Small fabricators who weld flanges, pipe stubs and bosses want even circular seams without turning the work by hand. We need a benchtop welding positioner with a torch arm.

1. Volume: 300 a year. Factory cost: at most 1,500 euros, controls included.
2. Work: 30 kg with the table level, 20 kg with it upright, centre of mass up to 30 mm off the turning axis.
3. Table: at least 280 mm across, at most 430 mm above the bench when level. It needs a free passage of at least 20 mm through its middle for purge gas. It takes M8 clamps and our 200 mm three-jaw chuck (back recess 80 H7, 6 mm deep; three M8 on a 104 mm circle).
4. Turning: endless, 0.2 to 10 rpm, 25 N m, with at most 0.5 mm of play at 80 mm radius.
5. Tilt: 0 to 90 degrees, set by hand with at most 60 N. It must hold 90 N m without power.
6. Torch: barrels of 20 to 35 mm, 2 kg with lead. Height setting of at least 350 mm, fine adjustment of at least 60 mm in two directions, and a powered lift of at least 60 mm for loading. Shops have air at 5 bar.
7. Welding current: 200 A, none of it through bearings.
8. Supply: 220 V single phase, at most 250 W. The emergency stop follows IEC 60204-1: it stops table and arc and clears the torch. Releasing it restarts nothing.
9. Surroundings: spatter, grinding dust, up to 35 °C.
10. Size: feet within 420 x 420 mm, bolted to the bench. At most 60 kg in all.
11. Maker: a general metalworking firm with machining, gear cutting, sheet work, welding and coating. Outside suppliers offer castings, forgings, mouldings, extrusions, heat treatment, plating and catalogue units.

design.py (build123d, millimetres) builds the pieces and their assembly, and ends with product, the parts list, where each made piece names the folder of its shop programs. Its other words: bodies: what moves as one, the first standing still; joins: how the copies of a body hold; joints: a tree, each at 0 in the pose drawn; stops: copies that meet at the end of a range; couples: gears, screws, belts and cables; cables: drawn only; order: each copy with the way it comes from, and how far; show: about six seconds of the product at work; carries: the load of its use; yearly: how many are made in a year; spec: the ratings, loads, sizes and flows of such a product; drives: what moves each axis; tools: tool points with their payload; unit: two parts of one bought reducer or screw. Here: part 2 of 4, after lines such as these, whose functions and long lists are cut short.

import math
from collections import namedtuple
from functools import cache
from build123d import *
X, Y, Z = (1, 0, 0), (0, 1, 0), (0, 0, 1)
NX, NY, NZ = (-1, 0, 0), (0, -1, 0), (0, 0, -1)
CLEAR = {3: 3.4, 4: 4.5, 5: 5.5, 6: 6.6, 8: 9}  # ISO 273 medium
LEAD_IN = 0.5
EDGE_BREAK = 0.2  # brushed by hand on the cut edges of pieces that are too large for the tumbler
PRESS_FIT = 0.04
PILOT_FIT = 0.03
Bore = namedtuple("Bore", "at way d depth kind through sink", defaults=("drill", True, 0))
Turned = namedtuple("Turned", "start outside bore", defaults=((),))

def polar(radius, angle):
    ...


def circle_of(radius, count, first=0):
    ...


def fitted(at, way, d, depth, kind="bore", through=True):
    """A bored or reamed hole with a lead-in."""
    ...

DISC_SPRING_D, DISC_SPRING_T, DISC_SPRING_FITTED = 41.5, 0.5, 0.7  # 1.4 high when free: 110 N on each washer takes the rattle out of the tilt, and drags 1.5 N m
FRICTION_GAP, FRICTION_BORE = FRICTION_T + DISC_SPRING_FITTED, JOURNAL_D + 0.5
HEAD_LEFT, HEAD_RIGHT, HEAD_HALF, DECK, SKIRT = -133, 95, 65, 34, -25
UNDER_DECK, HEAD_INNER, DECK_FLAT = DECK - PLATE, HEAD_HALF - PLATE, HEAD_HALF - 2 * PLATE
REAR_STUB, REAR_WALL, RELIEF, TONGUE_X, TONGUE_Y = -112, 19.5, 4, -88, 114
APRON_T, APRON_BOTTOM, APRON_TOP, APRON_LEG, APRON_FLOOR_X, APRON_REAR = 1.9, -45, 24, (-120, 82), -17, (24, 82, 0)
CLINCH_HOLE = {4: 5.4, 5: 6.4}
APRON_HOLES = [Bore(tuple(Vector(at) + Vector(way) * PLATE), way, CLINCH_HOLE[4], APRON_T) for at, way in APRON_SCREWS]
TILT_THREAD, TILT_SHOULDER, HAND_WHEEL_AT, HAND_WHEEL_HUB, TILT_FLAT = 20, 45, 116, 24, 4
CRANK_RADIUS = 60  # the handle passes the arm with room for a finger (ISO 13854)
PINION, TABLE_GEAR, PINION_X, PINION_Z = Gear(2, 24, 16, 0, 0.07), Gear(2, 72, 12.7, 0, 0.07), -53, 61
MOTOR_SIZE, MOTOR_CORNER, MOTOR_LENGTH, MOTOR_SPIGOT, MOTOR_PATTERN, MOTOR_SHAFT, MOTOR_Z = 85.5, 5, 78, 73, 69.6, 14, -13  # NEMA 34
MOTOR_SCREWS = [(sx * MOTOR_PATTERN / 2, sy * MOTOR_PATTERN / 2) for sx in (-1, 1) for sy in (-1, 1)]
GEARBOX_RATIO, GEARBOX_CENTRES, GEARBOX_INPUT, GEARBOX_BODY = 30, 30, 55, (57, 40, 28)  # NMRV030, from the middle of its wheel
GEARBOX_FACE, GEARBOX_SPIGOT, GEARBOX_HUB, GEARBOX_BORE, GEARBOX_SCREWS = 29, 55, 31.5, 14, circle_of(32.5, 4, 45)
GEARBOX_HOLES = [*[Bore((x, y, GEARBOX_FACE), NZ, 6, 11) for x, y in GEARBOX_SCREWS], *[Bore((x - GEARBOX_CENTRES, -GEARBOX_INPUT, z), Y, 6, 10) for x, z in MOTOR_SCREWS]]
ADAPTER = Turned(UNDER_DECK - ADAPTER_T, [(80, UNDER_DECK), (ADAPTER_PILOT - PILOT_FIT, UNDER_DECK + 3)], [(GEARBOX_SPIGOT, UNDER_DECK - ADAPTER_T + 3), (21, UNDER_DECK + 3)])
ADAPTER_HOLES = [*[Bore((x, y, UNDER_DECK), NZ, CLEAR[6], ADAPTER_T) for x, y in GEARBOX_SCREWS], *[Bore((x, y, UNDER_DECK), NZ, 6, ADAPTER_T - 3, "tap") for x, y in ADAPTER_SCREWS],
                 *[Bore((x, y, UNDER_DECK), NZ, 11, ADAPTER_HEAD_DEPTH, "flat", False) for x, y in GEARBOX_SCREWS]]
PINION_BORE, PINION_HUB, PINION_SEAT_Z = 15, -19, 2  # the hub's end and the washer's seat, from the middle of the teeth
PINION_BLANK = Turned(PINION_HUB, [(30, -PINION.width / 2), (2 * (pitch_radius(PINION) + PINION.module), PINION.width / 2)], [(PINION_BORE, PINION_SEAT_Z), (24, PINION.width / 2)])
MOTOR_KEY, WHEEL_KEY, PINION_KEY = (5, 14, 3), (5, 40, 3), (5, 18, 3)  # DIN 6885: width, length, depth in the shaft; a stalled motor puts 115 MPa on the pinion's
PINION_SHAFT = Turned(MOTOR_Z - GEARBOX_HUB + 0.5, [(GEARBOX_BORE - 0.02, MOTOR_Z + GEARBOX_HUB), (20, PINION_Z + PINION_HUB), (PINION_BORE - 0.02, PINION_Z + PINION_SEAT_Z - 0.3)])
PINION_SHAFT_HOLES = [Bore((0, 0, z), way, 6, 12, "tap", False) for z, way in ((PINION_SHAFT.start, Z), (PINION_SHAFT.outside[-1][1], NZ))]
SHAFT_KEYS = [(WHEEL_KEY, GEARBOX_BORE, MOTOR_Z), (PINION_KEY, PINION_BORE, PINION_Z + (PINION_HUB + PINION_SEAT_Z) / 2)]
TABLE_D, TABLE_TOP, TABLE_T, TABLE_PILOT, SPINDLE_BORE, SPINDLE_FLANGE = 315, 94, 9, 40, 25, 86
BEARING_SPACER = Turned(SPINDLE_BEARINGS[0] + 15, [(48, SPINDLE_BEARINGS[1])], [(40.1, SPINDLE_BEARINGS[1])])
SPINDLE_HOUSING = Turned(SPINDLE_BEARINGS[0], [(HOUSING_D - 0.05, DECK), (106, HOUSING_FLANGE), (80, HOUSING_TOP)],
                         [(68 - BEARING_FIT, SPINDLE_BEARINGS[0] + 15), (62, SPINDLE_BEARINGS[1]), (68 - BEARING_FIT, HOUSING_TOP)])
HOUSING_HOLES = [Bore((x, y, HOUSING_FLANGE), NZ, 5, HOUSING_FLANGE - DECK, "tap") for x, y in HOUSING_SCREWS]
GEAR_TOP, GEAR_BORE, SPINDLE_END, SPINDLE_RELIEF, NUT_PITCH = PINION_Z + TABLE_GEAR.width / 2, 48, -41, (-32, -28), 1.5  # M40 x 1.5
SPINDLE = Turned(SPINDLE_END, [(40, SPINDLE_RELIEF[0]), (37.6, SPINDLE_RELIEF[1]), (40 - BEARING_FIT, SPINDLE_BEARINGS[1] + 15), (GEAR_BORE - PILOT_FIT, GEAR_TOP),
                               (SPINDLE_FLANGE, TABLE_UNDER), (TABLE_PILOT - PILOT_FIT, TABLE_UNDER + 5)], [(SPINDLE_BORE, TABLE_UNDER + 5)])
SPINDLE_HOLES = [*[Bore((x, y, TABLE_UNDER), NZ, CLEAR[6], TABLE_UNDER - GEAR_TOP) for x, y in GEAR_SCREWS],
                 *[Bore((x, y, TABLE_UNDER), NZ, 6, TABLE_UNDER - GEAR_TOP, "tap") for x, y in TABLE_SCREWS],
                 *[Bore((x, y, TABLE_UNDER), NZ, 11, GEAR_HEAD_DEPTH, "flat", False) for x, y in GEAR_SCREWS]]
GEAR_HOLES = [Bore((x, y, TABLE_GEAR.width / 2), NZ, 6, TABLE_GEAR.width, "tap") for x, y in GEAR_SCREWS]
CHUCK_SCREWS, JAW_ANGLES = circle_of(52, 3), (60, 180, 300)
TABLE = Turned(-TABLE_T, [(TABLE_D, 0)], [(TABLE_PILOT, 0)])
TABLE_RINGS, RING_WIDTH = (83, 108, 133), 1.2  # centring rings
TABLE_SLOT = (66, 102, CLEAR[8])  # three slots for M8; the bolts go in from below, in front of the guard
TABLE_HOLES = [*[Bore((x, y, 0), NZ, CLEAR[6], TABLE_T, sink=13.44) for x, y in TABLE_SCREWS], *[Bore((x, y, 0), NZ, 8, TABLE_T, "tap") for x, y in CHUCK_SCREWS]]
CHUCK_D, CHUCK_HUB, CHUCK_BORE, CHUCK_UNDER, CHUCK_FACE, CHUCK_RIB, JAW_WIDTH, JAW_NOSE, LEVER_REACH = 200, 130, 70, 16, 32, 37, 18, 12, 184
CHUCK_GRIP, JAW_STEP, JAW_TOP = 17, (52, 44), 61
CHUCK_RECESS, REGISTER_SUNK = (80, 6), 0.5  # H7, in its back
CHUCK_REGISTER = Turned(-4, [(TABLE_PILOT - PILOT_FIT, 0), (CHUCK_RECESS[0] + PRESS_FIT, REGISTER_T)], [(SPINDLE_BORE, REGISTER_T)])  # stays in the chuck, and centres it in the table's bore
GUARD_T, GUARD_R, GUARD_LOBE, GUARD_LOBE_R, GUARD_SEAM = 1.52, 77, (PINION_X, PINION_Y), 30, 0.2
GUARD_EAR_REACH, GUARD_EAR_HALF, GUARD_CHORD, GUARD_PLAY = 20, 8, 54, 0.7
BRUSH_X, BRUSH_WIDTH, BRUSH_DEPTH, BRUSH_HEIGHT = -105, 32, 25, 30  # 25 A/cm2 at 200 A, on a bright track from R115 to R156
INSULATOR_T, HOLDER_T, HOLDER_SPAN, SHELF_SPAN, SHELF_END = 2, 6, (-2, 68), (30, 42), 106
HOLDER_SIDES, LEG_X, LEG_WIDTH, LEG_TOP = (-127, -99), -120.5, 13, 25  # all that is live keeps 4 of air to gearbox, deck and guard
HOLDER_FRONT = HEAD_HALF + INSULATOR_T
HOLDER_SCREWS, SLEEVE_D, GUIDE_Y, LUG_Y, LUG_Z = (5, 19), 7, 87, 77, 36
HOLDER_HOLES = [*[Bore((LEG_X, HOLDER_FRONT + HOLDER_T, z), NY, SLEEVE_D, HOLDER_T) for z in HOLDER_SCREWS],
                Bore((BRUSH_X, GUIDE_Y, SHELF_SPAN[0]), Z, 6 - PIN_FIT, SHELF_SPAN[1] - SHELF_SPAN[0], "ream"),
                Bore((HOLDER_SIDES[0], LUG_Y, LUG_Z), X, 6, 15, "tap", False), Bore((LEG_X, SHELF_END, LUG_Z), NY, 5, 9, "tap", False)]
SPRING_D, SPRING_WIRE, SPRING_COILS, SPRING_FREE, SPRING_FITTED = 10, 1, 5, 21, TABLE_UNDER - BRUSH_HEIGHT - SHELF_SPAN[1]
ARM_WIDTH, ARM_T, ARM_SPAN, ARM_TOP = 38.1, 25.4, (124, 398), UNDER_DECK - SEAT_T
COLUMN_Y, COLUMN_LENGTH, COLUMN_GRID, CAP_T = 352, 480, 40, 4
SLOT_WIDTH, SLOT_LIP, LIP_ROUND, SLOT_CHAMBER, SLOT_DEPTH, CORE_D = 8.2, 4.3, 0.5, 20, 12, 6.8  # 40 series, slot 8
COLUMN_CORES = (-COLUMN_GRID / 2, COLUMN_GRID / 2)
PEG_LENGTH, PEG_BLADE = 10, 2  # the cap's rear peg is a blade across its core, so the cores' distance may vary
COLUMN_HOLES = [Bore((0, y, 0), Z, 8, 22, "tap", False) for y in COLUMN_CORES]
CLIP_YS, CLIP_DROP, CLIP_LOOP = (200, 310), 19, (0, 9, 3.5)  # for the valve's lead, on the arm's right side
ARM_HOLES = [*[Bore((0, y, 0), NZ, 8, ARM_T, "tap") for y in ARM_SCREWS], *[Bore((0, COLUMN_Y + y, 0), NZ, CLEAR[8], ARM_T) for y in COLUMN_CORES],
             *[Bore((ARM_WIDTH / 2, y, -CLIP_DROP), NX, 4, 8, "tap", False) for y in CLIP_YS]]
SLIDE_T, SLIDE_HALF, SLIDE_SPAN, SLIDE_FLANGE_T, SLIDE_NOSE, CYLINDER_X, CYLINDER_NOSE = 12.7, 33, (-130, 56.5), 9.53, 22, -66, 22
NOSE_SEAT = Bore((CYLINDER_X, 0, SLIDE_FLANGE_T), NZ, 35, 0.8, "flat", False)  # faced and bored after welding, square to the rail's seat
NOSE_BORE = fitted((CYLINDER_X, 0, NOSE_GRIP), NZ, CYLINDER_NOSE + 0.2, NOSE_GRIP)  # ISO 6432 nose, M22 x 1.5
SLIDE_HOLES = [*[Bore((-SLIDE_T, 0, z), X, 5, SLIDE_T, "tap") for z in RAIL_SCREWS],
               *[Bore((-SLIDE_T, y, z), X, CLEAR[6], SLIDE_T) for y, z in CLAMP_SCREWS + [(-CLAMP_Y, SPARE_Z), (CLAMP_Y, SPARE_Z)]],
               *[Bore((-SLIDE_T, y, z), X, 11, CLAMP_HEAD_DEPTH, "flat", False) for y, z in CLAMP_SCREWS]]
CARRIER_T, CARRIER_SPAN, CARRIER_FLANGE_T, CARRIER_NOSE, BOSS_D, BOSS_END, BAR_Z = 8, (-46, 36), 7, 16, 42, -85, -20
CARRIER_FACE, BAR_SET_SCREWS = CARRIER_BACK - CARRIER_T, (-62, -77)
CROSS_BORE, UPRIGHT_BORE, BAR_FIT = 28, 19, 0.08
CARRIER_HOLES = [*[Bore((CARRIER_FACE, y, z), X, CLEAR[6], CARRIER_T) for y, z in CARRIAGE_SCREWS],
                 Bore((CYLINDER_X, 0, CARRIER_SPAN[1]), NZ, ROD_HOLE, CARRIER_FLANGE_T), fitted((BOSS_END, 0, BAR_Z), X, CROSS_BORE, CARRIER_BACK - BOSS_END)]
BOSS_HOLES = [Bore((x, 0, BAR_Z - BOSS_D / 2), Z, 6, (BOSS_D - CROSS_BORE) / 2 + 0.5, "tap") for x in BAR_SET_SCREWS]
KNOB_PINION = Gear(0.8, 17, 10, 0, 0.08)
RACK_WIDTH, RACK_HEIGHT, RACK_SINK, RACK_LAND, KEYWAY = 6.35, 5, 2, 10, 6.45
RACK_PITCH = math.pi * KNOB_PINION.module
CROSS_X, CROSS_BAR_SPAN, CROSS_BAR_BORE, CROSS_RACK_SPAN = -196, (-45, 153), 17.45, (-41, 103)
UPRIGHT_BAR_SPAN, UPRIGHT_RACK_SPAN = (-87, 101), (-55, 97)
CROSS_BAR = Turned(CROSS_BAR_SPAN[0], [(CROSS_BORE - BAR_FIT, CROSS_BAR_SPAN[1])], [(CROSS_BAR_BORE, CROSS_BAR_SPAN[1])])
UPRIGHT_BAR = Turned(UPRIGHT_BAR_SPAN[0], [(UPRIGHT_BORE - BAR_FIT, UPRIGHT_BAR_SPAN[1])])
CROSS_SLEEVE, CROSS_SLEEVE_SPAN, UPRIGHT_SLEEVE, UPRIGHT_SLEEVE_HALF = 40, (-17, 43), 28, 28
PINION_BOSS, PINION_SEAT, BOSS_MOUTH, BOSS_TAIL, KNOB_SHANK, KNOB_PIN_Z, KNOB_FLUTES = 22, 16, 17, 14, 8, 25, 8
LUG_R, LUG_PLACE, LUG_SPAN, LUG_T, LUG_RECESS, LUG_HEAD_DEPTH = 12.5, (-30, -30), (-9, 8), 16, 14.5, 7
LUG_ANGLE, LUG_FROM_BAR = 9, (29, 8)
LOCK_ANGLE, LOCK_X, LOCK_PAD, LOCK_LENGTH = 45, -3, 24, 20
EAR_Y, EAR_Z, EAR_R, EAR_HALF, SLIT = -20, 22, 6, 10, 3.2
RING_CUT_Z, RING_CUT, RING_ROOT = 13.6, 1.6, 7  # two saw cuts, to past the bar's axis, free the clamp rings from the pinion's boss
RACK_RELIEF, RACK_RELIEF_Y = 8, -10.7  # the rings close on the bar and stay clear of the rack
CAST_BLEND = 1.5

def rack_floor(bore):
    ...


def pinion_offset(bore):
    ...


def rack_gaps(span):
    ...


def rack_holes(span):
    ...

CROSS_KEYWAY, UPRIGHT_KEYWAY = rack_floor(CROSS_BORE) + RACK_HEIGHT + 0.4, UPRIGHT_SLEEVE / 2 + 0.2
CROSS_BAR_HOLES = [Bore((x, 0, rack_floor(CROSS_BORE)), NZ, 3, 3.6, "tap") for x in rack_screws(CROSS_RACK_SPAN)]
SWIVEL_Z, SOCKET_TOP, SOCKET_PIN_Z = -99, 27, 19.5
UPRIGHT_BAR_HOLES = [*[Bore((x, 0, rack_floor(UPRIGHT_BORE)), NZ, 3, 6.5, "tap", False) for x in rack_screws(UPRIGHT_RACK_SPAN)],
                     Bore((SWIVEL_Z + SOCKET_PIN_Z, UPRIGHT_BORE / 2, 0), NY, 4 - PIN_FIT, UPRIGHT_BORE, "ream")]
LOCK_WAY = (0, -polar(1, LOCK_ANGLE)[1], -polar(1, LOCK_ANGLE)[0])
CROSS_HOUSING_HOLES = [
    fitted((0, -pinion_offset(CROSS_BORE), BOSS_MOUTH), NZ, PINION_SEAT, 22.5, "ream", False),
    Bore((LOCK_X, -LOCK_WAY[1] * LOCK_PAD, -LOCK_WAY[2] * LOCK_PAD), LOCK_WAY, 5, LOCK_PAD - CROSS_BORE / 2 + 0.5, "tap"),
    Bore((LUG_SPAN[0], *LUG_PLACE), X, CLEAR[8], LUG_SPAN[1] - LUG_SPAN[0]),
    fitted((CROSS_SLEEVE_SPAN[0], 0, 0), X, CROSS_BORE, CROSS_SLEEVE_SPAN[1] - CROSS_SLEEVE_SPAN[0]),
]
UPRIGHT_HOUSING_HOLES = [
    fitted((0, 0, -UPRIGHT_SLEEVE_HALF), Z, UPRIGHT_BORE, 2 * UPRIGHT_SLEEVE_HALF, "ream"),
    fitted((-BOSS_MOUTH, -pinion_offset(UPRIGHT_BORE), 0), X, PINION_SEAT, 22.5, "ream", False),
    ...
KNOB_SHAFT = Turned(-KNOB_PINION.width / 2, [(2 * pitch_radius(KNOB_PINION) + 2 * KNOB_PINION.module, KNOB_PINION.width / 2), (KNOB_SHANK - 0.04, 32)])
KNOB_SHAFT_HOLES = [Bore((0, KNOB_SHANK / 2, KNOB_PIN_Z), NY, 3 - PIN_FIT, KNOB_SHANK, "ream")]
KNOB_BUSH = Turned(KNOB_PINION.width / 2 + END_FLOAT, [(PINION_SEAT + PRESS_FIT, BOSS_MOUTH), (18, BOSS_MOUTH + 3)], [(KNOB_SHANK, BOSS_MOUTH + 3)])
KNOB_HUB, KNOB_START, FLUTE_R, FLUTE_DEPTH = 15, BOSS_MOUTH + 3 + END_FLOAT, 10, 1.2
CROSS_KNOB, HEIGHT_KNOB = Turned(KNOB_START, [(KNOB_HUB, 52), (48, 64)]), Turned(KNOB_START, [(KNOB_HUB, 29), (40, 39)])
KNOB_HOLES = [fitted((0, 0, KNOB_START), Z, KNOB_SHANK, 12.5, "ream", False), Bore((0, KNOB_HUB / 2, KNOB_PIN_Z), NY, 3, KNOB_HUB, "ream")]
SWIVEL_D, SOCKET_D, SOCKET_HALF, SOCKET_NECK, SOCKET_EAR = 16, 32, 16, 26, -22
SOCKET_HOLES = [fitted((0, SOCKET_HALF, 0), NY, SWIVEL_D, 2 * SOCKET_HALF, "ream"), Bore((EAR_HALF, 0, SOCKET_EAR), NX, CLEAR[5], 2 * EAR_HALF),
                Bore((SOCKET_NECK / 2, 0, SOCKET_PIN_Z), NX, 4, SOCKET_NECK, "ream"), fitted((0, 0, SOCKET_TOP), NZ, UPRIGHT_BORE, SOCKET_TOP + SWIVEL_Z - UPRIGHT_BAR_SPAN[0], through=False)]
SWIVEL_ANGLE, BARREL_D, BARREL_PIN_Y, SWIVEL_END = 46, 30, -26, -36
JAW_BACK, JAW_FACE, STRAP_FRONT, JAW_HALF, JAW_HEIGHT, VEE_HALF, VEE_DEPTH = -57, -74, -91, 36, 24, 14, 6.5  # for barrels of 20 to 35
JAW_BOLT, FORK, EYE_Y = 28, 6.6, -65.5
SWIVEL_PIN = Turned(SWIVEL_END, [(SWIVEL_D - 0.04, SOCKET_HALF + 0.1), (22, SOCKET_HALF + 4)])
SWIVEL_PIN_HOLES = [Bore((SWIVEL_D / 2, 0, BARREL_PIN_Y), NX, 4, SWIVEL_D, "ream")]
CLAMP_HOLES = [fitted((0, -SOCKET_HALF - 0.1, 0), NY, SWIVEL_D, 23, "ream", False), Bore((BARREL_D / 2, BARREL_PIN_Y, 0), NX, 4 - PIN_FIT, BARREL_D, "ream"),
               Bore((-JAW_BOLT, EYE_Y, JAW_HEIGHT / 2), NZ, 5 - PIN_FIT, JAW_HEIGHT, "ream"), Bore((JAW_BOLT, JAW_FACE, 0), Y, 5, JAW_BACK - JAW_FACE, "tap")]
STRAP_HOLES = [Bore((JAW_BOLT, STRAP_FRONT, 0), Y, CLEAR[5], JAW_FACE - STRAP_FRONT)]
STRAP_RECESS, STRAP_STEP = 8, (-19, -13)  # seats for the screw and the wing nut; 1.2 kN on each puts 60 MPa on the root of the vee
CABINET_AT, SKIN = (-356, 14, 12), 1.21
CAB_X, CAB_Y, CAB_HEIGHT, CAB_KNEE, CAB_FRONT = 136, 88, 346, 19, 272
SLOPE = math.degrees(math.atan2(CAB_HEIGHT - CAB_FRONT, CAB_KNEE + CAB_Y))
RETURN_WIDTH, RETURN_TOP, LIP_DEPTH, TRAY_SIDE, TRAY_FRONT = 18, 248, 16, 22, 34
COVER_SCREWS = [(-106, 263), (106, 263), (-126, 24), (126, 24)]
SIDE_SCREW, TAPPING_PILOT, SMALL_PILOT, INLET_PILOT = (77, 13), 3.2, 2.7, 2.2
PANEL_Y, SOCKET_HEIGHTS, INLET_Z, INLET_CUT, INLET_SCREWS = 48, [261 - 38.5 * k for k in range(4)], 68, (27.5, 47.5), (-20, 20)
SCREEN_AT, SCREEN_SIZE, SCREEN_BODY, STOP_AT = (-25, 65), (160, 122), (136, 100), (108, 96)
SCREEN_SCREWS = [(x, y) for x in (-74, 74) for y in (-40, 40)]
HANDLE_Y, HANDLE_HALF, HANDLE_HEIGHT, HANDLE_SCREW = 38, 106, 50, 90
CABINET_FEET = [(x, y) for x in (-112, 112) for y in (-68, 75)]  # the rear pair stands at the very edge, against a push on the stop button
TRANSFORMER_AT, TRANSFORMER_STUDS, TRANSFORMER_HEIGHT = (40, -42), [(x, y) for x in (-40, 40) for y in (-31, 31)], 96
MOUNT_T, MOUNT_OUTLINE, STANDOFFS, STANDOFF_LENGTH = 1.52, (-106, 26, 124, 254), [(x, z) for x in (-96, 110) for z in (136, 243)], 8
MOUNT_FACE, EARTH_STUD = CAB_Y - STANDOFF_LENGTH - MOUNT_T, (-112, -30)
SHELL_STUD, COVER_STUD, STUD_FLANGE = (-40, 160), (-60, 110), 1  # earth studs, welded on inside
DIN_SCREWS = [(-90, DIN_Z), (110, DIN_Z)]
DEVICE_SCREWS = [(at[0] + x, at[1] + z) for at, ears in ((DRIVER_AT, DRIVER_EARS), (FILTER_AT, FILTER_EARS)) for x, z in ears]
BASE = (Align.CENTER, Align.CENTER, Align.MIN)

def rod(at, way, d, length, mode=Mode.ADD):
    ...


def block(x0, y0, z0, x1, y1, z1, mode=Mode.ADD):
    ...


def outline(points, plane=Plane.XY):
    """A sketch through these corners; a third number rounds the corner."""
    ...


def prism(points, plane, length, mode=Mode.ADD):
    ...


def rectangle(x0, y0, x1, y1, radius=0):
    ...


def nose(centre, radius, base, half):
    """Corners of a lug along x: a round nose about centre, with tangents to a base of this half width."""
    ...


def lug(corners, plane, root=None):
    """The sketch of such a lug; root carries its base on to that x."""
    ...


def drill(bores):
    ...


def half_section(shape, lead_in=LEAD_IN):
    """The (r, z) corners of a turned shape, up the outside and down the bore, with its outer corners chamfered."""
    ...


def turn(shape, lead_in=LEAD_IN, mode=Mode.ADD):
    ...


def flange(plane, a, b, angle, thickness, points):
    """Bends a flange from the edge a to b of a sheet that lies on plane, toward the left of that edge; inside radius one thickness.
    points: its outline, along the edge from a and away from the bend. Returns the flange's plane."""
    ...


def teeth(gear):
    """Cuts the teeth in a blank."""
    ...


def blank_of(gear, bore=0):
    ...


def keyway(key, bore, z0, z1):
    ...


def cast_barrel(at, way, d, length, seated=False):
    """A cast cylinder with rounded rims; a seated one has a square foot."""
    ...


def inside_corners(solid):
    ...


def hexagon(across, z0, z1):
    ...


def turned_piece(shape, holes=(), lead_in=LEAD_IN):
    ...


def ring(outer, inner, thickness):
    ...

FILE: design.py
def make_guard_floor():
    """Shuts the guard from below where it overhangs the deck, against fingers and dripping grease."""
    with BuildPart() as floor:
        with BuildSketch():
            Circle(GUARD_R - GUARD_T - GUARD_PLAY)
            split(bisect_by=Plane.XZ.offset(GUARD_CHORD))
        extrude(amount=GUARD_T)
    return floor.part


def make_guard_ear():
    half = GUARD_EAR_HALF
    with BuildPart() as ear:
        prism([(-GUARD_EAR_REACH, -half), (half, -half, 6), (half, half, 6), (-GUARD_EAR_REACH, half)], Plane.XY, GUARD_T)
        Hole(CLEAR[6] / 2)
    return ear.part


def make_apron():
    floor, flat, rise = Plane.XY.offset(APRON_BOTTOM), HEAD_INNER - 2 * APRON_T, APRON_BOTTOM + 2 * APRON_T
    u, v = (lambda x: HEAD_RIGHT - x), (lambda z: z - rise)
    with BuildPart() as apron:
        prism(rectangle(APRON_FLOOR_X, -flat, HEAD_RIGHT, flat), floor, APRON_T)
        flange(floor, (HEAD_RIGHT, -flat), (APRON_FLOOR_X, -flat), 90, APRON_T, [
            (0, 0), (u(APRON_FLOOR_X), 0), (u(APRON_FLOOR_X), 2, 1), (u(APRON_FLOOR_X - RELIEF), 2, 1), (u(APRON_FLOOR_X - RELIEF), v(APRON_BOTTOM)),
            (u(HEAD_LEFT), v(APRON_BOTTOM), 2), (u(HEAD_LEFT), v(SKIRT - 0.3)), (u(APRON_LEG[0]), v(SKIRT - 0.3)), (u(APRON_LEG[0]), v(APRON_TOP), 3),
            (u(APRON_LEG[1]), v(APRON_TOP), 3), (u(APRON_LEG[1]), v(SKIRT - 0.3)), (0, v(SKIRT - 0.3))])
        length = APRON_REAR[1] - APRON_REAR[0]
        flange(floor, (APRON_REAR[0], flat), (APRON_REAR[1], flat), 90, APRON_T, [(0, 0), (length, 0), (length, v(APRON_REAR[2]), 3), (0, v(APRON_REAR[2]), 3)])
        drill([Bore((0, 0, APRON_BOTTOM), Z, SPINDLE_BORE + 1, APRON_T), *APRON_HOLES])
    return apron.part


# ==== Table drive ====


def make_gearbox_adapter():
    return turned_piece(ADAPTER, ADAPTER_HOLES)


def make_drive_pinion():
    with BuildPart() as pinion:
        turn(PINION_BLANK)
        teeth(PINION)
        keyway(PINION_KEY, PINION_BORE, PINION_HUB, PINION_SEAT_Z)
    return pinion.part


def make_pinion_shaft():
    with BuildPart() as shaft:
        turn(PINION_SHAFT)
        for (width, length, depth), d, z in SHAFT_KEYS:
            with BuildSketch(Plane.YZ.offset(d / 2 - depth)):
                with Locations((0, z)):
                    SlotOverall(length, width, rotation=90)
            extrude(amount=depth + 1, mode=Mode.SUBTRACT)
        drill(PINION_SHAFT_HOLES)
    return shaft.part


def make_spindle_housing():
    return turned_piece(SPINDLE_HOUSING, HOUSING_HOLES)


def make_spindle():
    return turned_piece(SPINDLE, SPINDLE_HOLES)


def make_bearing_spacer():
    return turned_piece(BEARING_SPACER)


def make_chuck_register():
    return turned_piece(CHUCK_REGISTER)


def make_table_gear():
    with BuildPart() as gear:
        turn(blank_of(TABLE_GEAR, GEAR_BORE))
        teeth(TABLE_GEAR)
        drill(GEAR_HOLES)
    return gear.part


def make_table():
    with BuildPart() as table:
        turn(TABLE)
        for radius in TABLE_RINGS:
            revolve(outline([(radius - RING_WIDTH / 2, 0), (radius, -RING_WIDTH / 2), (radius + RING_WIDTH / 2, 0)], Plane.XZ), Axis.Z, mode=Mode.SUBTRACT)
        with BuildSketch():
            with PolarLocations((TABLE_SLOT[0] + TABLE_SLOT[1]) / 2, 3, JAW_ANGLES[0]):
                SlotCenterToCenter(TABLE_SLOT[1] - TABLE_SLOT[0], TABLE_SLOT[2])
        extrude(amount=-TABLE_T, mode=Mode.SUBTRACT)
        drill(TABLE_HOLES)
    return table.part


# ==== Welding return ====

HOLDER_OUTLINE = [(HOLDER_FRONT, HOLDER_SPAN[0]), (HOLDER_FRONT + HOLDER_T, HOLDER_SPAN[0]), (HOLDER_FRONT + HOLDER_T, SHELF_SPAN[0], 5), (SHELF_END, SHELF_SPAN[0], 2),
                  (SHELF_END, SHELF_SPAN[1], 2), (HOLDER_FRONT + HOLDER_T, SHELF_SPAN[1], 5), (HOLDER_FRONT + HOLDER_T, HOLDER_SPAN[1]), (HOLDER_FRONT, HOLDER_SPAN[1])]


def make_brush_holder():
    with BuildPart() as holder:
        prism(HOLDER_OUTLINE, Plane.YZ.offset(HOLDER_SIDES[0]), HOLDER_SIDES[1] - HOLDER_SIDES[0])
        block(LEG_X + LEG_WIDTH / 2, HOLDER_FRONT, HOLDER_SPAN[0], HOLDER_SIDES[1], SHELF_END, LEG_TOP, Mode.SUBTRACT)
        drill(HOLDER_HOLES)
    return holder.part


def make_insulator():
    with BuildPart() as shim:
        prism(rectangle(-LEG_WIDTH / 2 - 4, HOLDER_SPAN[0] - 4, LEG_WIDTH / 2 + 3, DECK, 2), Plane.XY, INSULATOR_T)
        drill([Bore((0, y, 0), Z, CLEAR[5], INSULATOR_T) for y in HOLDER_SCREWS])
    return shim.part


def make_brush_spring():
    return ring(SPRING_D, SPRING_D - 2 * SPRING_WIRE, SPRING_FITTED)


# ==== Arm, column and air slide ====


def make_arm():
    with BuildPart() as arm:
        block(-ARM_WIDTH / 2, ARM_SPAN[0], -ARM_T, ARM_WIDTH / 2, ARM_SPAN[1], 0)
        drill(ARM_HOLES)
    return arm.part


def column_section():
    half, mouth, chamber = COLUMN_GRID / 2, SLOT_WIDTH / 2, SLOT_CHAMBER / 2
    side = [(half + 1, mouth), (half - SLOT_LIP, mouth, 0.5), (half - SLOT_LIP, chamber, 0.5), (half - 7.2, chamber, 0.5), (half - SLOT_DEPTH, chamber - 4.8, 0.5)]
    slot = outline(side + [(p[0], -p[1], *p[2:]) for p in side[::-1]])
    quarter = [(17, 7.5, 1), (11.5, 7.5, 1), (4.5, 14, 1)]
    with BuildSketch() as section:
        RectangleRounded(COLUMN_GRID, 2 * COLUMN_GRID, 2.5)
        for y in COLUMN_CORES:
            for angle in (0, 180, math.copysign(90, y)):
                add(Pos(0, y) * Rot(0, 0, angle) * slot, mode=Mode.SUBTRACT)
            with Locations((0, y)):
                Circle(CORE_D / 2, mode=Mode.SUBTRACT)
        fillet([v for v in section.vertices() if max(abs(v.X) - half, abs(v.Y) - COLUMN_GRID) > -0.01 and min(abs(v.X), abs(abs(v.Y) - half)) < SLOT_WIDTH], LIP_ROUND)
        with GridLocations(COLUMN_GRID - 10.4, 2 * COLUMN_GRID - 10.4, 2, 2):
            RectangleRounded(5, 5, 1, mode=Mode.SUBTRACT)
        upper = quarter + [(-x, y, r) for x, y, r in quarter[::-1]]
        add(outline(upper + [(-x, -y, r) for x, y, r in upper]), mode=Mode.SUBTRACT)
    return section.sketch


def make_column():
    with BuildPart() as column:
        extrude(column_section(), COLUMN_LENGTH, dir=Z)
        chamfer(column.faces().sort_by(Axis.Z)[0].outer_wire().edges(), EDGE_BREAK)
        drill(COLUMN_HOLES)
    return column.part


def make_slide_plate():
    with BuildPart() as plate:
        prism(rectangle(-SLIDE_HALF, SLIDE_SPAN[0], SLIDE_HALF, SLIDE_SPAN[1]), Plane.YZ.offset(-SLIDE_T), SLIDE_T)
        drill(SLIDE_HOLES)
    return plate.part


def make_slide_flange():
    with BuildPart() as plate:
        extrude(lug(nose(CYLINDER_X, SLIDE_NOSE, -SLIDE_T, SLIDE_HALF), Plane.XY, 0), SLIDE_FLANGE_T, dir=Z)
        drill([NOSE_SEAT, NOSE_BORE])
    return plate.part


CARRIER_LUG = nose(CYLINDER_X, CARRIER_NOSE, CARRIER_FACE, SLIDE_HALF)


def make_carrier():
    with BuildPart() as carrier:
        prism(rectangle(-SLIDE_HALF, CARRIER_SPAN[0], SLIDE_HALF, CARRIER_SPAN[1]), Plane.YZ.offset(CARRIER_FACE), CARRIER_T)
        extrude(lug(CARRIER_LUG, Plane.XY.offset(CARRIER_SPAN[1])), CARRIER_FLANGE_T, dir=NZ)
        rod((CARRIER_FACE, 0, BAR_Z), NX, BOSS_D, CARRIER_FACE - BOSS_END)
        drill(CARRIER_HOLES + BOSS_HOLES)
    return carrier.part


# ==== Adjusters and torch clamp ====


def rack_bar(shape, bore, rack_span, holes):
    """A ground bar along x, with a seat for its rack on top."""
    with BuildPart() as bar:
        revolve(outline([(z, r) for r, z in half_section(shape)]), Axis.X)
        with BuildSketch(Plane.XY.offset(rack_floor(bore))):
            with Locations((sum(rack_span) / 2, 0)):
                SlotCenterToCenter(rack_span[1] - rack_span[0], KEYWAY)
        extrude(amount=RACK_SINK, mode=Mode.SUBTRACT)
        drill(holes)
    return bar.part


def make_cross_bar():
    return rack_bar(CROSS_BAR, CROSS_BORE, CROSS_RACK_SPAN, CROSS_BAR_HOLES)


def make_upright_bar():
    return rack_bar(UPRIGHT_BAR, UPRIGHT_BORE, UPRIGHT_RACK_SPAN, UPRIGHT_BAR_HOLES)


def rack(span):
    module, slope = KNOB_PINION.module, math.tan(math.radians(20))
    half = RACK_PITCH / 4 + KNOB_PINION.backlash / 2
    floor, mouth = half - 1.25 * module * slope, half + module * slope
    gap = outline([(-mouth, RACK_HEIGHT), (-floor, RACK_HEIGHT - 2.25 * module), (floor, RACK_HEIGHT - 2.25 * module), (mouth, RACK_HEIGHT)])
    with BuildPart() as strip:
        block(span[0], -RACK_WIDTH / 2, 0, span[1], RACK_WIDTH / 2, RACK_HEIGHT)
        with BuildSketch(Plane.XZ):
            with Locations(*[(k * RACK_PITCH, 0) for k in rack_gaps(span)]):
                add(gap)
        extrude(amount=RACK_WIDTH, both=True, mode=Mode.SUBTRACT)
        drill(rack_holes(span))
    return strip.part


def make_cross_rack():
    return rack(CROSS_RACK_SPAN)


def make_upright_rack():
    return rack(UPRIGHT_RACK_SPAN)


def make_knob_pinion():
    with BuildPart() as pinion:
        turn(blank_of(KNOB_PINION))
        teeth(KNOB_PINION)
        turn(Turned(0, KNOB_SHAFT.outside[1:]))
        drill(KNOB_SHAFT_HOLES)
    return pinion.part


def make_knob_bush():
    return turned_piece(KNOB_BUSH)


def flute_centres(shape):
    return circle_of(shape.outside[-1][0] / 2 + FLUTE_R - FLUTE_DEPTH, KNOB_FLUTES, 180 / KNOB_FLUTES)


def knob(shape):
    with BuildPart() as grip:
        turn(shape, 1)
        drill([Bore((x, y, KNOB_START), Z, 2 * FLUTE_R, shape.outside[-1][1]) for x, y in flute_centres(shape)] + KNOB_HOLES)
    return grip.part


def make_cross_knob():
    return knob(CROSS_KNOB)


def make_height_knob():
    return knob(HEIGHT_KNOB)


def web(plane, a, b, width, length):
    """A round-ended web from a to b on this plane."""
    with BuildSketch(plane) as sketch:
        SlotCenterPoint(((a[0] + b[0]) / 2, (a[1] + b[1]) / 2), b, width)
    extrude(sketch.sketch, length, dir=plane.z_dir)


def cross_housing_casting():
    with BuildPart() as casting:
        cast_barrel((CROSS_SLEEVE_SPAN[0], 0, 0), X, CROSS_SLEEVE, CROSS_SLEEVE_SPAN[1] - CROSS_SLEEVE_SPAN[0])
        cast_barrel((0, -pinion_offset(CROSS_BORE), -BOSS_TAIL), Z, PINION_BOSS, BOSS_MOUTH + BOSS_TAIL)
        cast_barrel((LUG_SPAN[0], *LUG_PLACE), X, 2 * LUG_R, LUG_SPAN[1] - LUG_SPAN[0])
        web(Plane.YZ.offset(LUG_SPAN[0] + 3.5), (-4, -8), LUG_PLACE, 18, LUG_SPAN[1] - LUG_SPAN[0] - 7)
        pad = Plane((CROSS_SLEEVE_SPAN[0] + 4, 0, 0), x_dir=-Vector(LOCK_WAY), z_dir=X)
        prism(rectangle(10, -6, LOCK_PAD, 6, CAST_BLEND), pad, LOCK_X + 3 - CROSS_SLEEVE_SPAN[0])
        fillet(inside_corners(casting.part), 1)
        rod((CROSS_SLEEVE_SPAN[0], 0, 0), X, CROSS_BORE - 0.8, CROSS_SLEEVE_SPAN[1] - CROSS_SLEEVE_SPAN[0], Mode.SUBTRACT)
        rod((LUG_SPAN[0], *LUG_PLACE), X, LUG_RECESS, LUG_HEAD_DEPTH, Mode.SUBTRACT)
        fillet(casting.edges(Select.LAST).filter_by(GeomType.CIRCLE).sort_by(Axis.X)[-1], 0.6)
    return casting.part


def make_cross_housing():
    with BuildPart() as housing:
        add(cross_housing_casting())
        block(CROSS_SLEEVE_SPAN[0], -CROSS_KEYWAY, -KEYWAY / 2, CROSS_SLEEVE_SPAN[1], 0, KEYWAY / 2, Mode.SUBTRACT)
        drill(CROSS_HOUSING_HOLES)
    return housing.part


def upright_housing_casting():
    with BuildPart() as casting:
        cast_barrel((0, 0, -UPRIGHT_SLEEVE_HALF), Z, UPRIGHT_SLEEVE, 2 * UPRIGHT_SLEEVE_HALF)
        cast_barrel((-BOSS_MOUTH, -pinion_offset(UPRIGHT_BORE), 0), X, PINION_BOSS, BOSS_MOUTH + BOSS_TAIL + 2)
        cast_barrel((0, *LUG_FROM_BAR), X, 2 * LUG_R, LUG_T, seated=True)
        web(Plane.YZ, (6, LUG_FROM_BAR[1]), LUG_FROM_BAR, 20, 11)
        for z in (-EAR_Z, EAR_Z):
            web(Plane.YZ.offset(-EAR_HALF), (-3, z), (EAR_Y, z), 2 * EAR_R - 0.4, 2 * EAR_HALF)
        fillet(inside_corners(casting.part), CAST_BLEND)
    return casting.part


def make_upright_housing():
    with BuildPart() as housing:
        add(upright_housing_casting())
        drill(UPRIGHT_HOUSING_HOLES)
        block(-KEYWAY / 2, -UPRIGHT_KEYWAY, -UPRIGHT_SLEEVE_HALF, KEYWAY / 2, 0, UPRIGHT_SLEEVE_HALF, Mode.SUBTRACT)
        for end in (-1, 1):
            block(-SLIT / 2, EAR_Y - EAR_R, end * RING_CUT_Z, SLIT / 2, 0, end * UPRIGHT_SLEEVE_HALF, Mode.SUBTRACT)
            rod((0, RACK_RELIEF_Y, end * RING_CUT_Z), (0, 0, end), RACK_RELIEF, UPRIGHT_SLEEVE_HALF - RING_CUT_Z, Mode.SUBTRACT)
        for z in (-RING_CUT_Z, RING_CUT_Z):
            block(-UPRIGHT_SLEEVE, EAR_Y, z - RING_CUT / 2, UPRIGHT_SLEEVE, RING_ROOT, z + RING_CUT / 2, Mode.SUBTRACT)
    return housing.part


def swivel_socket_casting():
    with BuildPart() as casting:
        cast_barrel((0, -SOCKET_HALF, 0), Y, SOCKET_D, 2 * SOCKET_HALF)
        cast_barrel((0, 0, 0), Z, SOCKET_NECK, SOCKET_TOP)
        web(Plane.YZ.offset(-EAR_HALF), (0, -5), (0, SOCKET_EAR), 16, 2 * EAR_HALF)
        fillet(inside_corners(casting.part), 1)
    return casting.part


def make_swivel_socket():
    with BuildPart() as socket:
        add(swivel_socket_casting())
        drill(SOCKET_HOLES)
        block(-SLIT / 2, -SOCKET_HALF, SOCKET_EAR - 8, SLIT / 2, SOCKET_HALF, 0, Mode.SUBTRACT)
    return socket.part

def make_swivel_pin():
    return turned_piece(SWIVEL_PIN, SWIVEL_PIN_HOLES)


def vee_jaw(back):
    """Half of the torch clamp: a vee along z, and a fork for the swing bolt."""
    deep = JAW_FACE + math.copysign(VEE_DEPTH, back - JAW_FACE)
    prism([(-JAW_HALF, back, 2.5), (JAW_HALF, back, 2.5), (JAW_HALF, JAW_FACE, 1), (VEE_HALF, JAW_FACE), (0, deep, 3), (-VEE_HALF, JAW_FACE), (-JAW_HALF, JAW_FACE, 1)],
          Plane.XY.offset(-JAW_HEIGHT / 2), JAW_HEIGHT)
    block(-JAW_HALF, back, -FORK / 2, -JAW_BOLT + 7, JAW_FACE, FORK / 2, Mode.SUBTRACT)


def clamp_body_casting():
    with BuildPart() as casting:
        vee_jaw(JAW_BACK)
        waist, end = JAW_HEIGHT / 2 - 0.5, -SOCKET_HALF - 0.1
        revolve(outline([(0, end), (BARREL_D / 2, end, CAST_BLEND), (BARREL_D / 2, SWIVEL_END, 20), (waist, JAW_BACK), (0, JAW_BACK)]), Axis.Y)
        fillet(inside_corners(casting.part), CAST_BLEND)
    return casting.part


def make_clamp_body():
    with BuildPart() as body:
        add(clamp_body_casting())
        drill(CLAMP_HOLES)
    return body.part


def clamp_strap_casting():
    with BuildPart() as casting:
        vee_jaw(STRAP_FRONT)
        block(JAW_BOLT - 6, STRAP_FRONT, -5.5, JAW_HALF, STRAP_FRONT + STRAP_RECESS, 5.5, Mode.SUBTRACT)
        prism([(-JAW_HALF, STRAP_FRONT), (STRAP_STEP[1], STRAP_FRONT), (STRAP_STEP[0], STRAP_FRONT + STRAP_RECESS, 2), (-JAW_HALF, STRAP_FRONT + STRAP_RECESS)],
              Plane.XY.offset(-JAW_HEIGHT / 2), JAW_HEIGHT, Mode.SUBTRACT)
        fillet(inside_corners(casting.part), 1)
    return casting.part


def make_clamp_strap():
    with BuildPart() as strap:
        add(clamp_strap_casting())
        drill(STRAP_HOLES)
    return strap.part


# ==== Cabinet ====

SLOPE_PLANE = Plane((0, -CAB_Y, CAB_FRONT), x_dir=X, z_dir=(0, -polar(1, SLOPE)[1], polar(1, SLOPE)[0]))
LEFT_WALL = Plane((-CAB_X, PANEL_Y, 0), x_dir=NY, z_dir=NX)
CAB_INNER = CAB_X - SKIN


def cabinet_shell_blank():
    back, flat = Plane((0, CAB_Y, 0), x_dir=X, z_dir=NY), CAB_X - 2 * SKIN
    u, v = (lambda z: CAB_HEIGHT - z), (lambda y: CAB_Y - 2 * SKIN - y)
    front = v(-CAB_Y + 3 * SKIN)
    with BuildPart() as shell:
        prism(rectangle(0, 0, flat, CAB_HEIGHT), back, SKIN)
        side = flange(back, (flat, CAB_HEIGHT), (flat, 0), 90, SKIN, [
            (0, 0), (u(0), 0), (u(0), front), (u(RETURN_TOP), front), (u(RETURN_TOP), front - 1), (u(RETURN_TOP + 1.5), front - 1), (u(RETURN_TOP + 1.5), v(-CAB_Y + SKIN)),
            (u(CAB_FRONT + SKIN * math.tan(math.radians(SLOPE))), v(-CAB_Y + SKIN)), (0, v(CAB_KNEE))])
        flange(side, (u(RETURN_TOP), front), (u(0), front), 90, SKIN, rectangle(0, 0, RETURN_TOP, RETURN_WIDTH - 2 * SKIN))
        mirror(about=Plane.YZ)
        drill([Bore((x, -CAB_Y + SKIN, z), Y, CLEAR[4], SKIN) for x, z in COVER_SCREWS[2:]])
        drill([Bore((s * CAB_X, *SIDE_SCREW), (-s, 0, 0), CLEAR[4], SKIN) for s in (-1, 1)])
        drill([Bore((x, CAB_Y, z), NY, 7.1, SKIN) for x, z in STANDOFFS])
        with BuildSketch(LEFT_WALL):
            with Locations(*[(0, z) for z in SOCKET_HEIGHTS]):
                Circle(8.1)  # GX16
            with Locations((0, INLET_Z)):
                RectangleRounded(*INLET_CUT, 1)  # IEC 60320 C14 with switch and fuse
                with Locations(*[(x, 0) for x in INLET_SCREWS]):
                    Circle(INLET_PILOT / 2)
        extrude(amount=-SKIN, mode=Mode.SUBTRACT)
    return shell.part


def make_cabinet_shell():
    """Shut against spatter, dust and filler wire: the walls shed the 35 W inside with a rise of 20 K."""
    with BuildPart() as shell:
        add(cabinet_shell_blank())
        skin = shell.faces().filter_by(lambda f: abs(f.center().X) > CAB_INNER + SKIN / 4 or f.center().Y > CAB_Y - SKIN / 4)
        rims = shell.faces().filter_by(lambda f: f.geom_type == GeomType.PLANE and (f.center().Z < SKIN or f.center().Z > CAB_FRONT)).edges()
        chamfer([edge for edge in skin.edges() if edge in rims and edge.length > 2 * SKIN], EDGE_BREAK)
    return shell.part


def make_cabinet_top():
    roof, rear = Plane.XY.offset(CAB_HEIGHT - SKIN), CAB_Y - SKIN
    setback = lambda angle: 2 * SKIN * math.tan(math.radians(angle / 2))
    knee = CAB_KNEE + setback(SLOPE)
    run = (CAB_KNEE + CAB_Y - SKIN) / math.cos(math.radians(SLOPE)) - setback(SLOPE) - setback(90 - SLOPE)
    with BuildPart() as top:
        prism([(-CAB_INNER, knee), (CAB_INNER, knee), (CAB_INNER, rear, 1.5), (-CAB_INNER, rear, 1.5)], roof, SKIN)
        slope = flange(roof, (CAB_INNER, knee), (-CAB_INNER, knee), -SLOPE, SKIN, rectangle(0, 0, 2 * CAB_INNER, run))
        flange(slope, (0, run), (2 * CAB_INNER, run), SLOPE - 90, SKIN, rectangle(0, 0, 2 * CAB_INNER, LIP_DEPTH))
        with BuildSketch(SLOPE_PLANE):
            with Locations(SCREEN_AT):
                RectangleRounded(SCREEN_BODY[0] + 1, SCREEN_BODY[1] + 1, 1)
                with Locations(*SCREEN_SCREWS):
                    Circle(CLEAR[3] / 2)
            with Locations(STOP_AT):
                Circle(22.3 / 2)  # IEC 60947-5-1, 22 mm
        extrude(amount=-SKIN, mode=Mode.SUBTRACT)
        drill([Bore((x, HANDLE_Y, CAB_HEIGHT), NZ, CLEAR[6], SKIN) for x in (-HANDLE_SCREW, HANDLE_SCREW)])
        drill([Bore((x, -CAB_Y + SKIN, z), Y, TAPPING_PILOT, SKIN) for x, z in COVER_SCREWS[:2]])
    return top.part


def make_cabinet_floor():
    side, front, rear, gap = CAB_INNER - 2 * SKIN, -CAB_Y + 4 * SKIN, CAB_Y - SKIN - 1.5, 2
    with BuildPart() as tray:
        prism(rectangle(0, front, side, rear), Plane.XY, SKIN)
        flange(Plane.XY, (side, rear), (side, front + gap), 90, SKIN, rectangle(0, 0, rear - front - gap, TRAY_SIDE - 2 * SKIN))
        flange(Plane.XY, (side - 0.5, front), (0, front), 90, SKIN, rectangle(0, 0, side - 0.5, TRAY_FRONT - 2 * SKIN))
        mirror(about=Plane.YZ)
        drill([Bore((x, -CAB_Y + 2 * SKIN, z), Y, TAPPING_PILOT, SKIN) for x, z in COVER_SCREWS[2:]])
        drill([Bore((s * CAB_INNER, *SIDE_SCREW), (-s, 0, 0), TAPPING_PILOT, SKIN) for s in (-1, 1)])
        drill([Bore((x, y, 0), Z, TAPPING_PILOT, SKIN) for x, y in CABINET_FEET] + [Bore((*EARTH_STUD, 0), Z, 4, SKIN)])
        drill([Bore((TRANSFORMER_AT[0] + x, TRANSFORMER_AT[1] + y, 0), Z, 4, SKIN) for x, y in TRANSFORMER_STUDS])
    return tray.part


def cabinet_cover_blank():
    with BuildPart() as cover:
        prism(rectangle(-CAB_X, 0, CAB_X, CAB_FRONT, 1.5), Plane.XY, SKIN)
        drill([Bore((x, z, 0), Z, CLEAR[4], SKIN) for x, z in COVER_SCREWS])
    return cover.part


def make_cabinet_cover():
    with BuildPart() as cover:
        add(cabinet_cover_blank())
        chamfer([edge for face in cover.faces().filter_by(Axis.Z) for edge in face.outer_wire().edges()], EDGE_BREAK)
    return cover.part


def make_mounting_plate():
    with BuildPart() as plate:
        prism(rectangle(*MOUNT_OUTLINE, 4), Plane.XY, MOUNT_T)
        drill([Bore((x, z, 0), Z, CLEAR[4], MOUNT_T) for x, z in STANDOFFS] + [Bore((x, z, 0), Z, SMALL_PILOT, MOUNT_T) for x, z in DEVICE_SCREWS + DIN_SCREWS])
    return plate.part


# ==== Standard parts ====

CAP_HEADS = {3: (5.5, 2.5), 4: (7, 3), 5: (8.5, 4), 6: (10, 5), 8: (13, 6)}  # head, key
BUTTON_HEADS = {4: (7.6, 2.2, 2.5), 5: (9.5, 2.75, 3), 6: (10.5, 3.3, 4), 8: (14, 4.4, 5)}  # head, height, key
PAN_HEADS = {2.9: (5.5, 2.4), 3: (5.6, 2.4), 3.5: (6.6, 2.9), 4: (8, 3.1), 4.2: (8, 3.5), 5: (9.5, 3.7)}
NUTS = {4: (7, 3.2), 5: (8, 4.7), 6: (10, 5.2), 10: (16, 5), 16: (19, 3), 22: (30, 7)}  # across flats, height
WASHERS = {5: (10, 5.3, 1), 6: (12, 6.4, 1.6), 8: (16, 8.4, 1.6)}  # outside, bore, thickness
BEARINGS = {7001: (12, 28, 8), 6008: (40, 68, 15)}


def shank(d, length):
    return [(0, -length), (d / 2 - 0.4, -length), (d / 2, 0.4 - length), (d / 2, 0)]


def socket_screw(profile, key):
    top = profile[-1][1]
    with BuildPart() as screw:
        revolve(outline(profile, Plane.XZ), Axis.Z)
        prism(circle_of(key / math.sqrt(3), 6), Plane.XY.offset(top - 0.55 * key), key, Mode.SUBTRACT)
    return screw.part


@cache
def cap_screw(d, length):
    head, key = CAP_HEADS[d]
    return socket_screw(shank(d, length) + [(head / 2, 0), (head / 2, 0.9 * d), (0.45 * head, d), (0, d)], key)


@cache
def button_screw(d, length):
    head, height, key = BUTTON_HEADS[d]
    return socket_screw(shank(d, length) + [(head / 2, 0), (head / 2, 0.15 * height), (0.42 * head, 0.55 * height), (0.65 * key, height), (0, height)], key)


@cache
def countersunk_screw(d, length):
    return socket_screw(shank(d, length)[:-1] + [(d / 2, -0.62 * d), (1.12 * d, 0), (0, 0)], 2 * d / 3)


@cache
def set_screw(d, length):
    return socket_screw(shank(d, length) + [(0, 0)], d / 2)


@cache
def pan_screw(d, length, point=0.4):
    head, height = PAN_HEADS[d]
    with BuildPart() as screw:
        revolve(outline([(0, -length), (max(d / 2 - point, 0.4), -length), (d / 2, point - length), (d / 2, 0), (head / 2, 0), (head / 2, height, height / 2), (0, height)], Plane.XZ), Axis.Z)
        for x, y in ((d / 2, d / 9), (d / 9, d / 2)):
            block(-x, -y, height / 2, x, y, height, Mode.SUBTRACT)
    return screw.part


def tapping_screw(d, length):
    return pan_screw(d, length, 0.8 * d)


@cache
def nut(d):
    with BuildPart() as piece:
        hexagon(NUTS[d][0], 0, NUTS[d][1])
        Hole(d / 2)
    return piece.part


def lock_nut():
    with BuildPart() as piece:
        hexagon(NUTS[5][0], 0, NUTS[5][1])
        rod((0, 0, 0), Z, 7, 6.2)
        Hole(2.5)
    return piece.part


@cache
def washer(d):
    return ring(*WASHERS[d])


@cache
def disc_spring():
    inner, outer, rise = FRICTION_BORE / 2, DISC_SPRING_D / 2, DISC_SPRING_FITTED - DISC_SPRING_T
    with BuildPart() as spring:
        revolve(outline([(inner, rise), (outer - 1, 0), (outer, 0), (outer, DISC_SPRING_T), (inner + 1, DISC_SPRING_FITTED), (inner, DISC_SPRING_FITTED)], Plane.XZ), Axis.Z)
    return spring.part


@cache
def clinch_nut(d):
    return turned_piece(Turned(-0.9, [(CLINCH_HOLE[d], 0), ({4: 7.9, 5: 8.7}[d], 2)], [(d, 2)]), lead_in=0.1)


@cache
def wing_nut():
    with BuildPart() as piece:
        Cone(5, 4.3, 6.5, align=BASE)
        for side in (-1, 1):
            prism([(0, 2), (side * 4.5, 2), (side * 13.5, 10.5, 2), (side * 9.5, 14, 2), (side * 3.5, 6.5), (0, 6.5)], Plane.XZ.offset(-1), 2)
        rod((0, 0, 0), Z, 5, 7, Mode.SUBTRACT)
    return piece.part


def wing_screw():
    """With round wings."""
    with BuildPart() as piece:
        Cone(5, 4.3, 6.5, align=BASE)
        for side in (-1, 1):
            prism([(0, 1.5), (side * 5, 1.5), (side * 10.5, 6.5), (side * 5, 10), (side * 3.5, 6), (0, 6)], Plane.XZ.offset(-1), 2)
            rod((side * 8.5, -1, 9), Y, 9, 2)
        rod((0, 0, 0), NZ, 5, LOCK_LENGTH)
    return piece.part


@cache
def dowel(d, length):
    return turned_piece(Turned(0, [(d, length)]), lead_in=0.3)


def parallel_key(key):
    with BuildPart() as piece:
        with BuildSketch(Plane.YZ):
            SlotOverall(key[1], key[0], rotation=90)
        extrude(amount=key[0])
    return piece.part


@cache
def inner_ring(number):
    bore, outside, width = BEARINGS[number]
    return turned_piece(Turned(0, [(bore + 0.32 * (outside - bore), width)], [(bore, width)]))


@cache
def outer_ring(number):
    bore, outside, width = BEARINGS[number]
    return turned_piece(Turned(0, [(outside, width)], [(bore + 0.32 * (outside - bore) + 0.6, width)]), lead_in=0.3 if outside < 40 else LEAD_IN)


def lip_seal():
    with BuildPart() as seal:
        revolve(outline([(34, 0), (34, 7), (26, 7), (GEAR_BORE / 2, 3), (25, 1.5), (27.5, 5), (32, 5), (32, 0)], Plane.XZ), Axis.Z)
    return seal.part


def spindle_nut():
    with BuildPart() as piece:
        revolve(outline([(20, 0), (24.3, 0), (29, 2), (29, 11), (20, 11)], Plane.XZ), Axis.Z)
        with PolarLocations(29, 4):
            Box(5, 6, 24, mode=Mode.SUBTRACT)
    return piece.part


@cache
def slot_nut(d):
    """z = 0 is the column's face; y runs along the slot."""
    with BuildPart() as piece:
        block(-8, -8, -SLOT_LIP, 8, 8, -SLOT_LIP - 4.5)
        block(-4.05, -8, -1, 4.05, 8, -SLOT_LIP)
        Hole(d / 2)
    return piece.part


def eye_bolt():
    with BuildPart() as bolt:
        rod((0, 0, -3), Z, 12, 6)
        rod((0, 0, 0), NY, 5, 50)
        Hole(2.5)
    return bolt.part


# ==== Bought units ====


def motor_square(plane):
    with BuildSketch(plane) as face:
        Rectangle(MOTOR_SIZE, MOTOR_SIZE)
        chamfer(face.vertices(), MOTOR_CORNER)
    return face.sketch


def stepper_stator():
    with BuildPart() as stator:
        extrude(motor_square(Plane.XY), -MOTOR_LENGTH)
        for x, y in MOTOR_SCREWS:
            block(x - math.copysign(6.5, x), y - math.copysign(6.5, y), -10, 2 * x, 2 * y, -MOTOR_LENGTH, Mode.SUBTRACT)
        rod((0, 0, 0), Z, MOTOR_SPIGOT, 1.6)
        drill([Bore((0, 0, -10), NZ, 51, 58), Bore((0, 0, 2), NZ, MOTOR_SHAFT + 0.1, 12), *[Bore((x, y, 0), NZ, CLEAR[6], 10) for x, y in MOTOR_SCREWS]])
        rod((0, MOTOR_SIZE / 2, -16), Y, 12, 4)  # lead grommet
    return stator.part


def stepper_rotor():
    with BuildPart() as rotor:
        turn(Turned(-67.9, [(50.6, -10.1), (MOTOR_SHAFT - 0.01, 32)]))
        add(Pos(4, 0, 16) * parallel_key(MOTOR_KEY))
    return rotor.part


def gearbox_case():
    """The wheel turns about z; the motor stands toward -y."""
    far, near, half = GEARBOX_BODY
    entry = (-GEARBOX_CENTRES, -GEARBOX_INPUT, 0)
    with BuildPart() as case:
        prism(rectangle(-far, -near, near, near, 5), Plane.XY.offset(-half), 2 * half)
        for z in (-half, half - 12):
            prism(rectangle(5.5 - far, 5.5 - near, near - 5.5, near - 5.5, 3), Plane.XY.offset(z), 12, Mode.SUBTRACT)
        turn(Turned(-GEARBOX_FACE - 2, [(GEARBOX_SPIGOT - PILOT_FIT, -GEARBOX_FACE), (75, GEARBOX_FACE), (GEARBOX_SPIGOT - PILOT_FIT, GEARBOX_FACE + 2)]))
        rod(entry, Y, 44, GEARBOX_INPUT + near)
        extrude(motor_square(Plane(entry, x_dir=X, z_dir=Y)), 10)
        drill([Bore(entry, Y, MOTOR_SPIGOT + 0.04, 3), Bore(entry, Y, 20.06, 8), Bore(Vector(entry) + (0, 8, 0), Y, 22.06, 80),
               Bore((0, 0, -GEARBOX_HUB), Z, 25.06, 2 * GEARBOX_HUB), Bore((0, 0, -8.05), Z, 50, 16.1), *GEARBOX_HOLES])
    return case.part


def gearbox_worm():
    """z runs from the motor's face."""
    with BuildPart() as worm:
        turn(Turned(3, [(20, 8.05), (22, 37), (15.5, 75), (22, 87.95)]))
        drill([fitted((0, 0, 3), Z, MOTOR_SHAFT + 0.02, 30)])
        keyway(MOTOR_KEY, MOTOR_SHAFT, 3, 30)
    return worm.part


def gearbox_wheel():
    with BuildPart() as wheel:
        turn(Turned(-GEARBOX_HUB, [(25, -8), (44, 8), (25, GEARBOX_HUB)], [(GEARBOX_BORE, GEARBOX_HUB)]))
        keyway(WHEEL_KEY, GEARBOX_BORE, -GEARBOX_HUB, GEARBOX_HUB)
    return wheel.part


def hand_wheel():
    inner, outer = CRANK_RADIUS - 10, CRANK_RADIUS + 10
    with BuildPart() as wheel:
        revolve(outline([(5, 0), (14, 0), (14, 17), (inner, 22), (inner, 17, 2), (outer, 17, 7), (outer, 34, 4), (inner, 34, 3), (inner, 27), (14, HAND_WHEEL_HUB), (5, HAND_WHEEL_HUB)], Plane.XZ), Axis.Z)
        with Locations((0, CRANK_RADIUS, 33)):
            Cone(5.5, 10, 60, align=BASE)
        rod((0, 0, 11), X, 5, 15, Mode.SUBTRACT)
    return wheel.part


JAW_GUIDE = (22, 27, 2.5)  # tongue: from, to, depth


def jaw_section(play):
    half, (low, high, deep) = JAW_WIDTH / 2 + play, JAW_GUIDE
    side = [(half, CHUCK_UNDER + 0.5 - play), (half, low + play), (half - deep, low + play), (half - deep, high - play), (half, high - play), (half, JAW_TOP)]
    return side + [(-y, z) for y, z in side[::-1]]


def chuck_body():
    with BuildPart() as body:
        turn(Turned(0, [(CHUCK_HUB, CHUCK_UNDER), (CHUCK_D, CHUCK_RIB)], [CHUCK_RECESS, (CHUCK_BORE, CHUCK_RIB)]), 1)
        for angle in JAW_ANGLES:
            with BuildSketch(Plane.XY.offset(CHUCK_FACE)):
                corner = polar(24 / math.sin(math.radians(60)), angle + 60)
                Polygon(corner, *[(corner[0] + x, corner[1] + y) for x, y in (polar(130, angle), polar(150, angle + 60), polar(130, angle + 120))], align=None)
            extrude(amount=CHUCK_RIB, mode=Mode.SUBTRACT)
            prism(jaw_section(0.05), Plane((0, 0, 0), x_dir=(*polar(1, angle + 90), 0), z_dir=(*polar(1, angle), 0)), CHUCK_D, Mode.SUBTRACT)
        drill([Bore((x, y, CHUCK_FACE), NZ, d, depth) for x, y in CHUCK_SCREWS for d, depth in ((CLEAR[8], CHUCK_FACE), (14, CHUCK_FACE - CHUCK_GRIP))])
    return body.part


def chuck_scroll():
    with BuildPart() as scroll:
        turn(Turned(0.2, [(CHUCK_D - 22, CHUCK_UNDER - 0.1)], [(CHUCK_HUB + 0.1, CHUCK_UNDER - 0.1)]))
        for side in (-1, 1):
            prism([(side * 80, -19), (side * LEVER_REACH, -14, 10), (side * LEVER_REACH, 14, 10), (side * 80, 19)], Plane.XY.offset(6), 5)
        rod((0, 12 - CHUCK_D / 2, 8), NY, 8, 6)  # grease plug
    return scroll.part


def chuck_jaw():
    with BuildPart() as jaw:
        prism(jaw_section(0), Plane.YZ.offset(JAW_NOSE), CHUCK_D / 2 - JAW_NOSE)
        block(JAW_STEP[0], -JAW_WIDTH, JAW_STEP[1], CHUCK_D, JAW_WIDTH, JAW_TOP, Mode.SUBTRACT)
        for side in (-1, 1):
            prism([(JAW_NOSE, side * 2.5), (JAW_NOSE + 7, side * 9.5), (JAW_NOSE, side * 9.5)], Plane.XY, JAW_TOP, Mode.SUBTRACT)
        rod((JAW_STEP[0] + 15, 0, JAW_STEP[1]), NZ, 5, 1, Mode.SUBTRACT)  # ball oiler
    return jaw.part


def brush():
    with BuildPart() as piece:
        block(-BRUSH_WIDTH / 2, HOLDER_FRONT + HOLDER_T - GUIDE_Y, 0, BRUSH_WIDTH / 2, HOLDER_FRONT + HOLDER_T - GUIDE_Y + BRUSH_DEPTH, BRUSH_HEIGHT)
        rod((0, 0, 0), Z, 6.2, 20, Mode.SUBTRACT)
    return piece.part


@cache
def insulating_sleeve():
    return turned_piece(Turned(-5.5, [(SLEEVE_D - 0.1, 0), (11, 1.5)], [(5.2, 1.5)]), lead_in=0.2)


def cable_lug(hole, palm, barrel):
    """The barrel points to -y."""
    with BuildPart() as piece:
        prism([(-palm / 2, -palm), (palm / 2, -palm), (palm / 2, palm / 2, palm / 3), (-palm / 2, palm / 2, palm / 3)], Plane.XY, palm / 5)
        rod((0, 0.5 - palm, barrel / 2 + 0.1), NY, barrel, 1.2 * palm)
        Hole(hole / 2)
    return piece.part


@cache
def cable_clip():
    """The cable runs along x."""
    _, y, z = CLIP_LOOP
    with BuildPart() as clip:
        block(-5, -5, 0, 5, y, 2)
        rod((-5, y, z + 0.1), X, 7, 10)
        drill([Bore((-5, y, z), X, 5, 10), Bore((0, 0, 0), Z, CLEAR[4], 2)])
    return clip.part


@cache
def weld_stud():
    return turned_piece(Turned(0, [(5.5, STUD_FLANGE), (4, 10)]), lead_in=0.2)


def pole_places(poles):
    """The contacts of a GX16 insert, whose key lies at +y."""
    return circle_of(3.5, min(poles, 6), 90 + 180 / min(poles, 6)) + [(0, 0)] * (poles > 6)


def round_plug(d, length, poles=0):
    """A cable plug; the lead enters at z = 0."""
    with BuildPart() as plug:
        turn(Turned(0, [(0.65 * d, 0.25 * length), (0.85 * d, 0.6 * length), (d, 0.85 * length), (0.7 * d, length)]))
        if poles:
            drill([Bore((x, y, length), NZ, 1.6, 6) for x, y in pole_places(poles)])
            block(-0.9, 5.2, 0.85 * length, 0.9, 7, length, Mode.SUBTRACT)  # keyway
    return plug.part


def column_cap():
    with BuildPart() as cap:
        prism(rectangle(-COLUMN_GRID / 2, -COLUMN_GRID, COLUMN_GRID / 2, COLUMN_GRID, 2.5), Plane.XY, CAP_T)
        for y in COLUMN_CORES:
            rod((0, y, 0), NZ, CORE_D + PRESS_FIT, PEG_LENGTH)
        for side in (-1, 1):
            block(-CORE_D, COLUMN_CORES[1] + side * PEG_BLADE / 2, -PEG_LENGTH, CORE_D, COLUMN_CORES[1] + side * CORE_D, 0, Mode.SUBTRACT)
    return cap.part
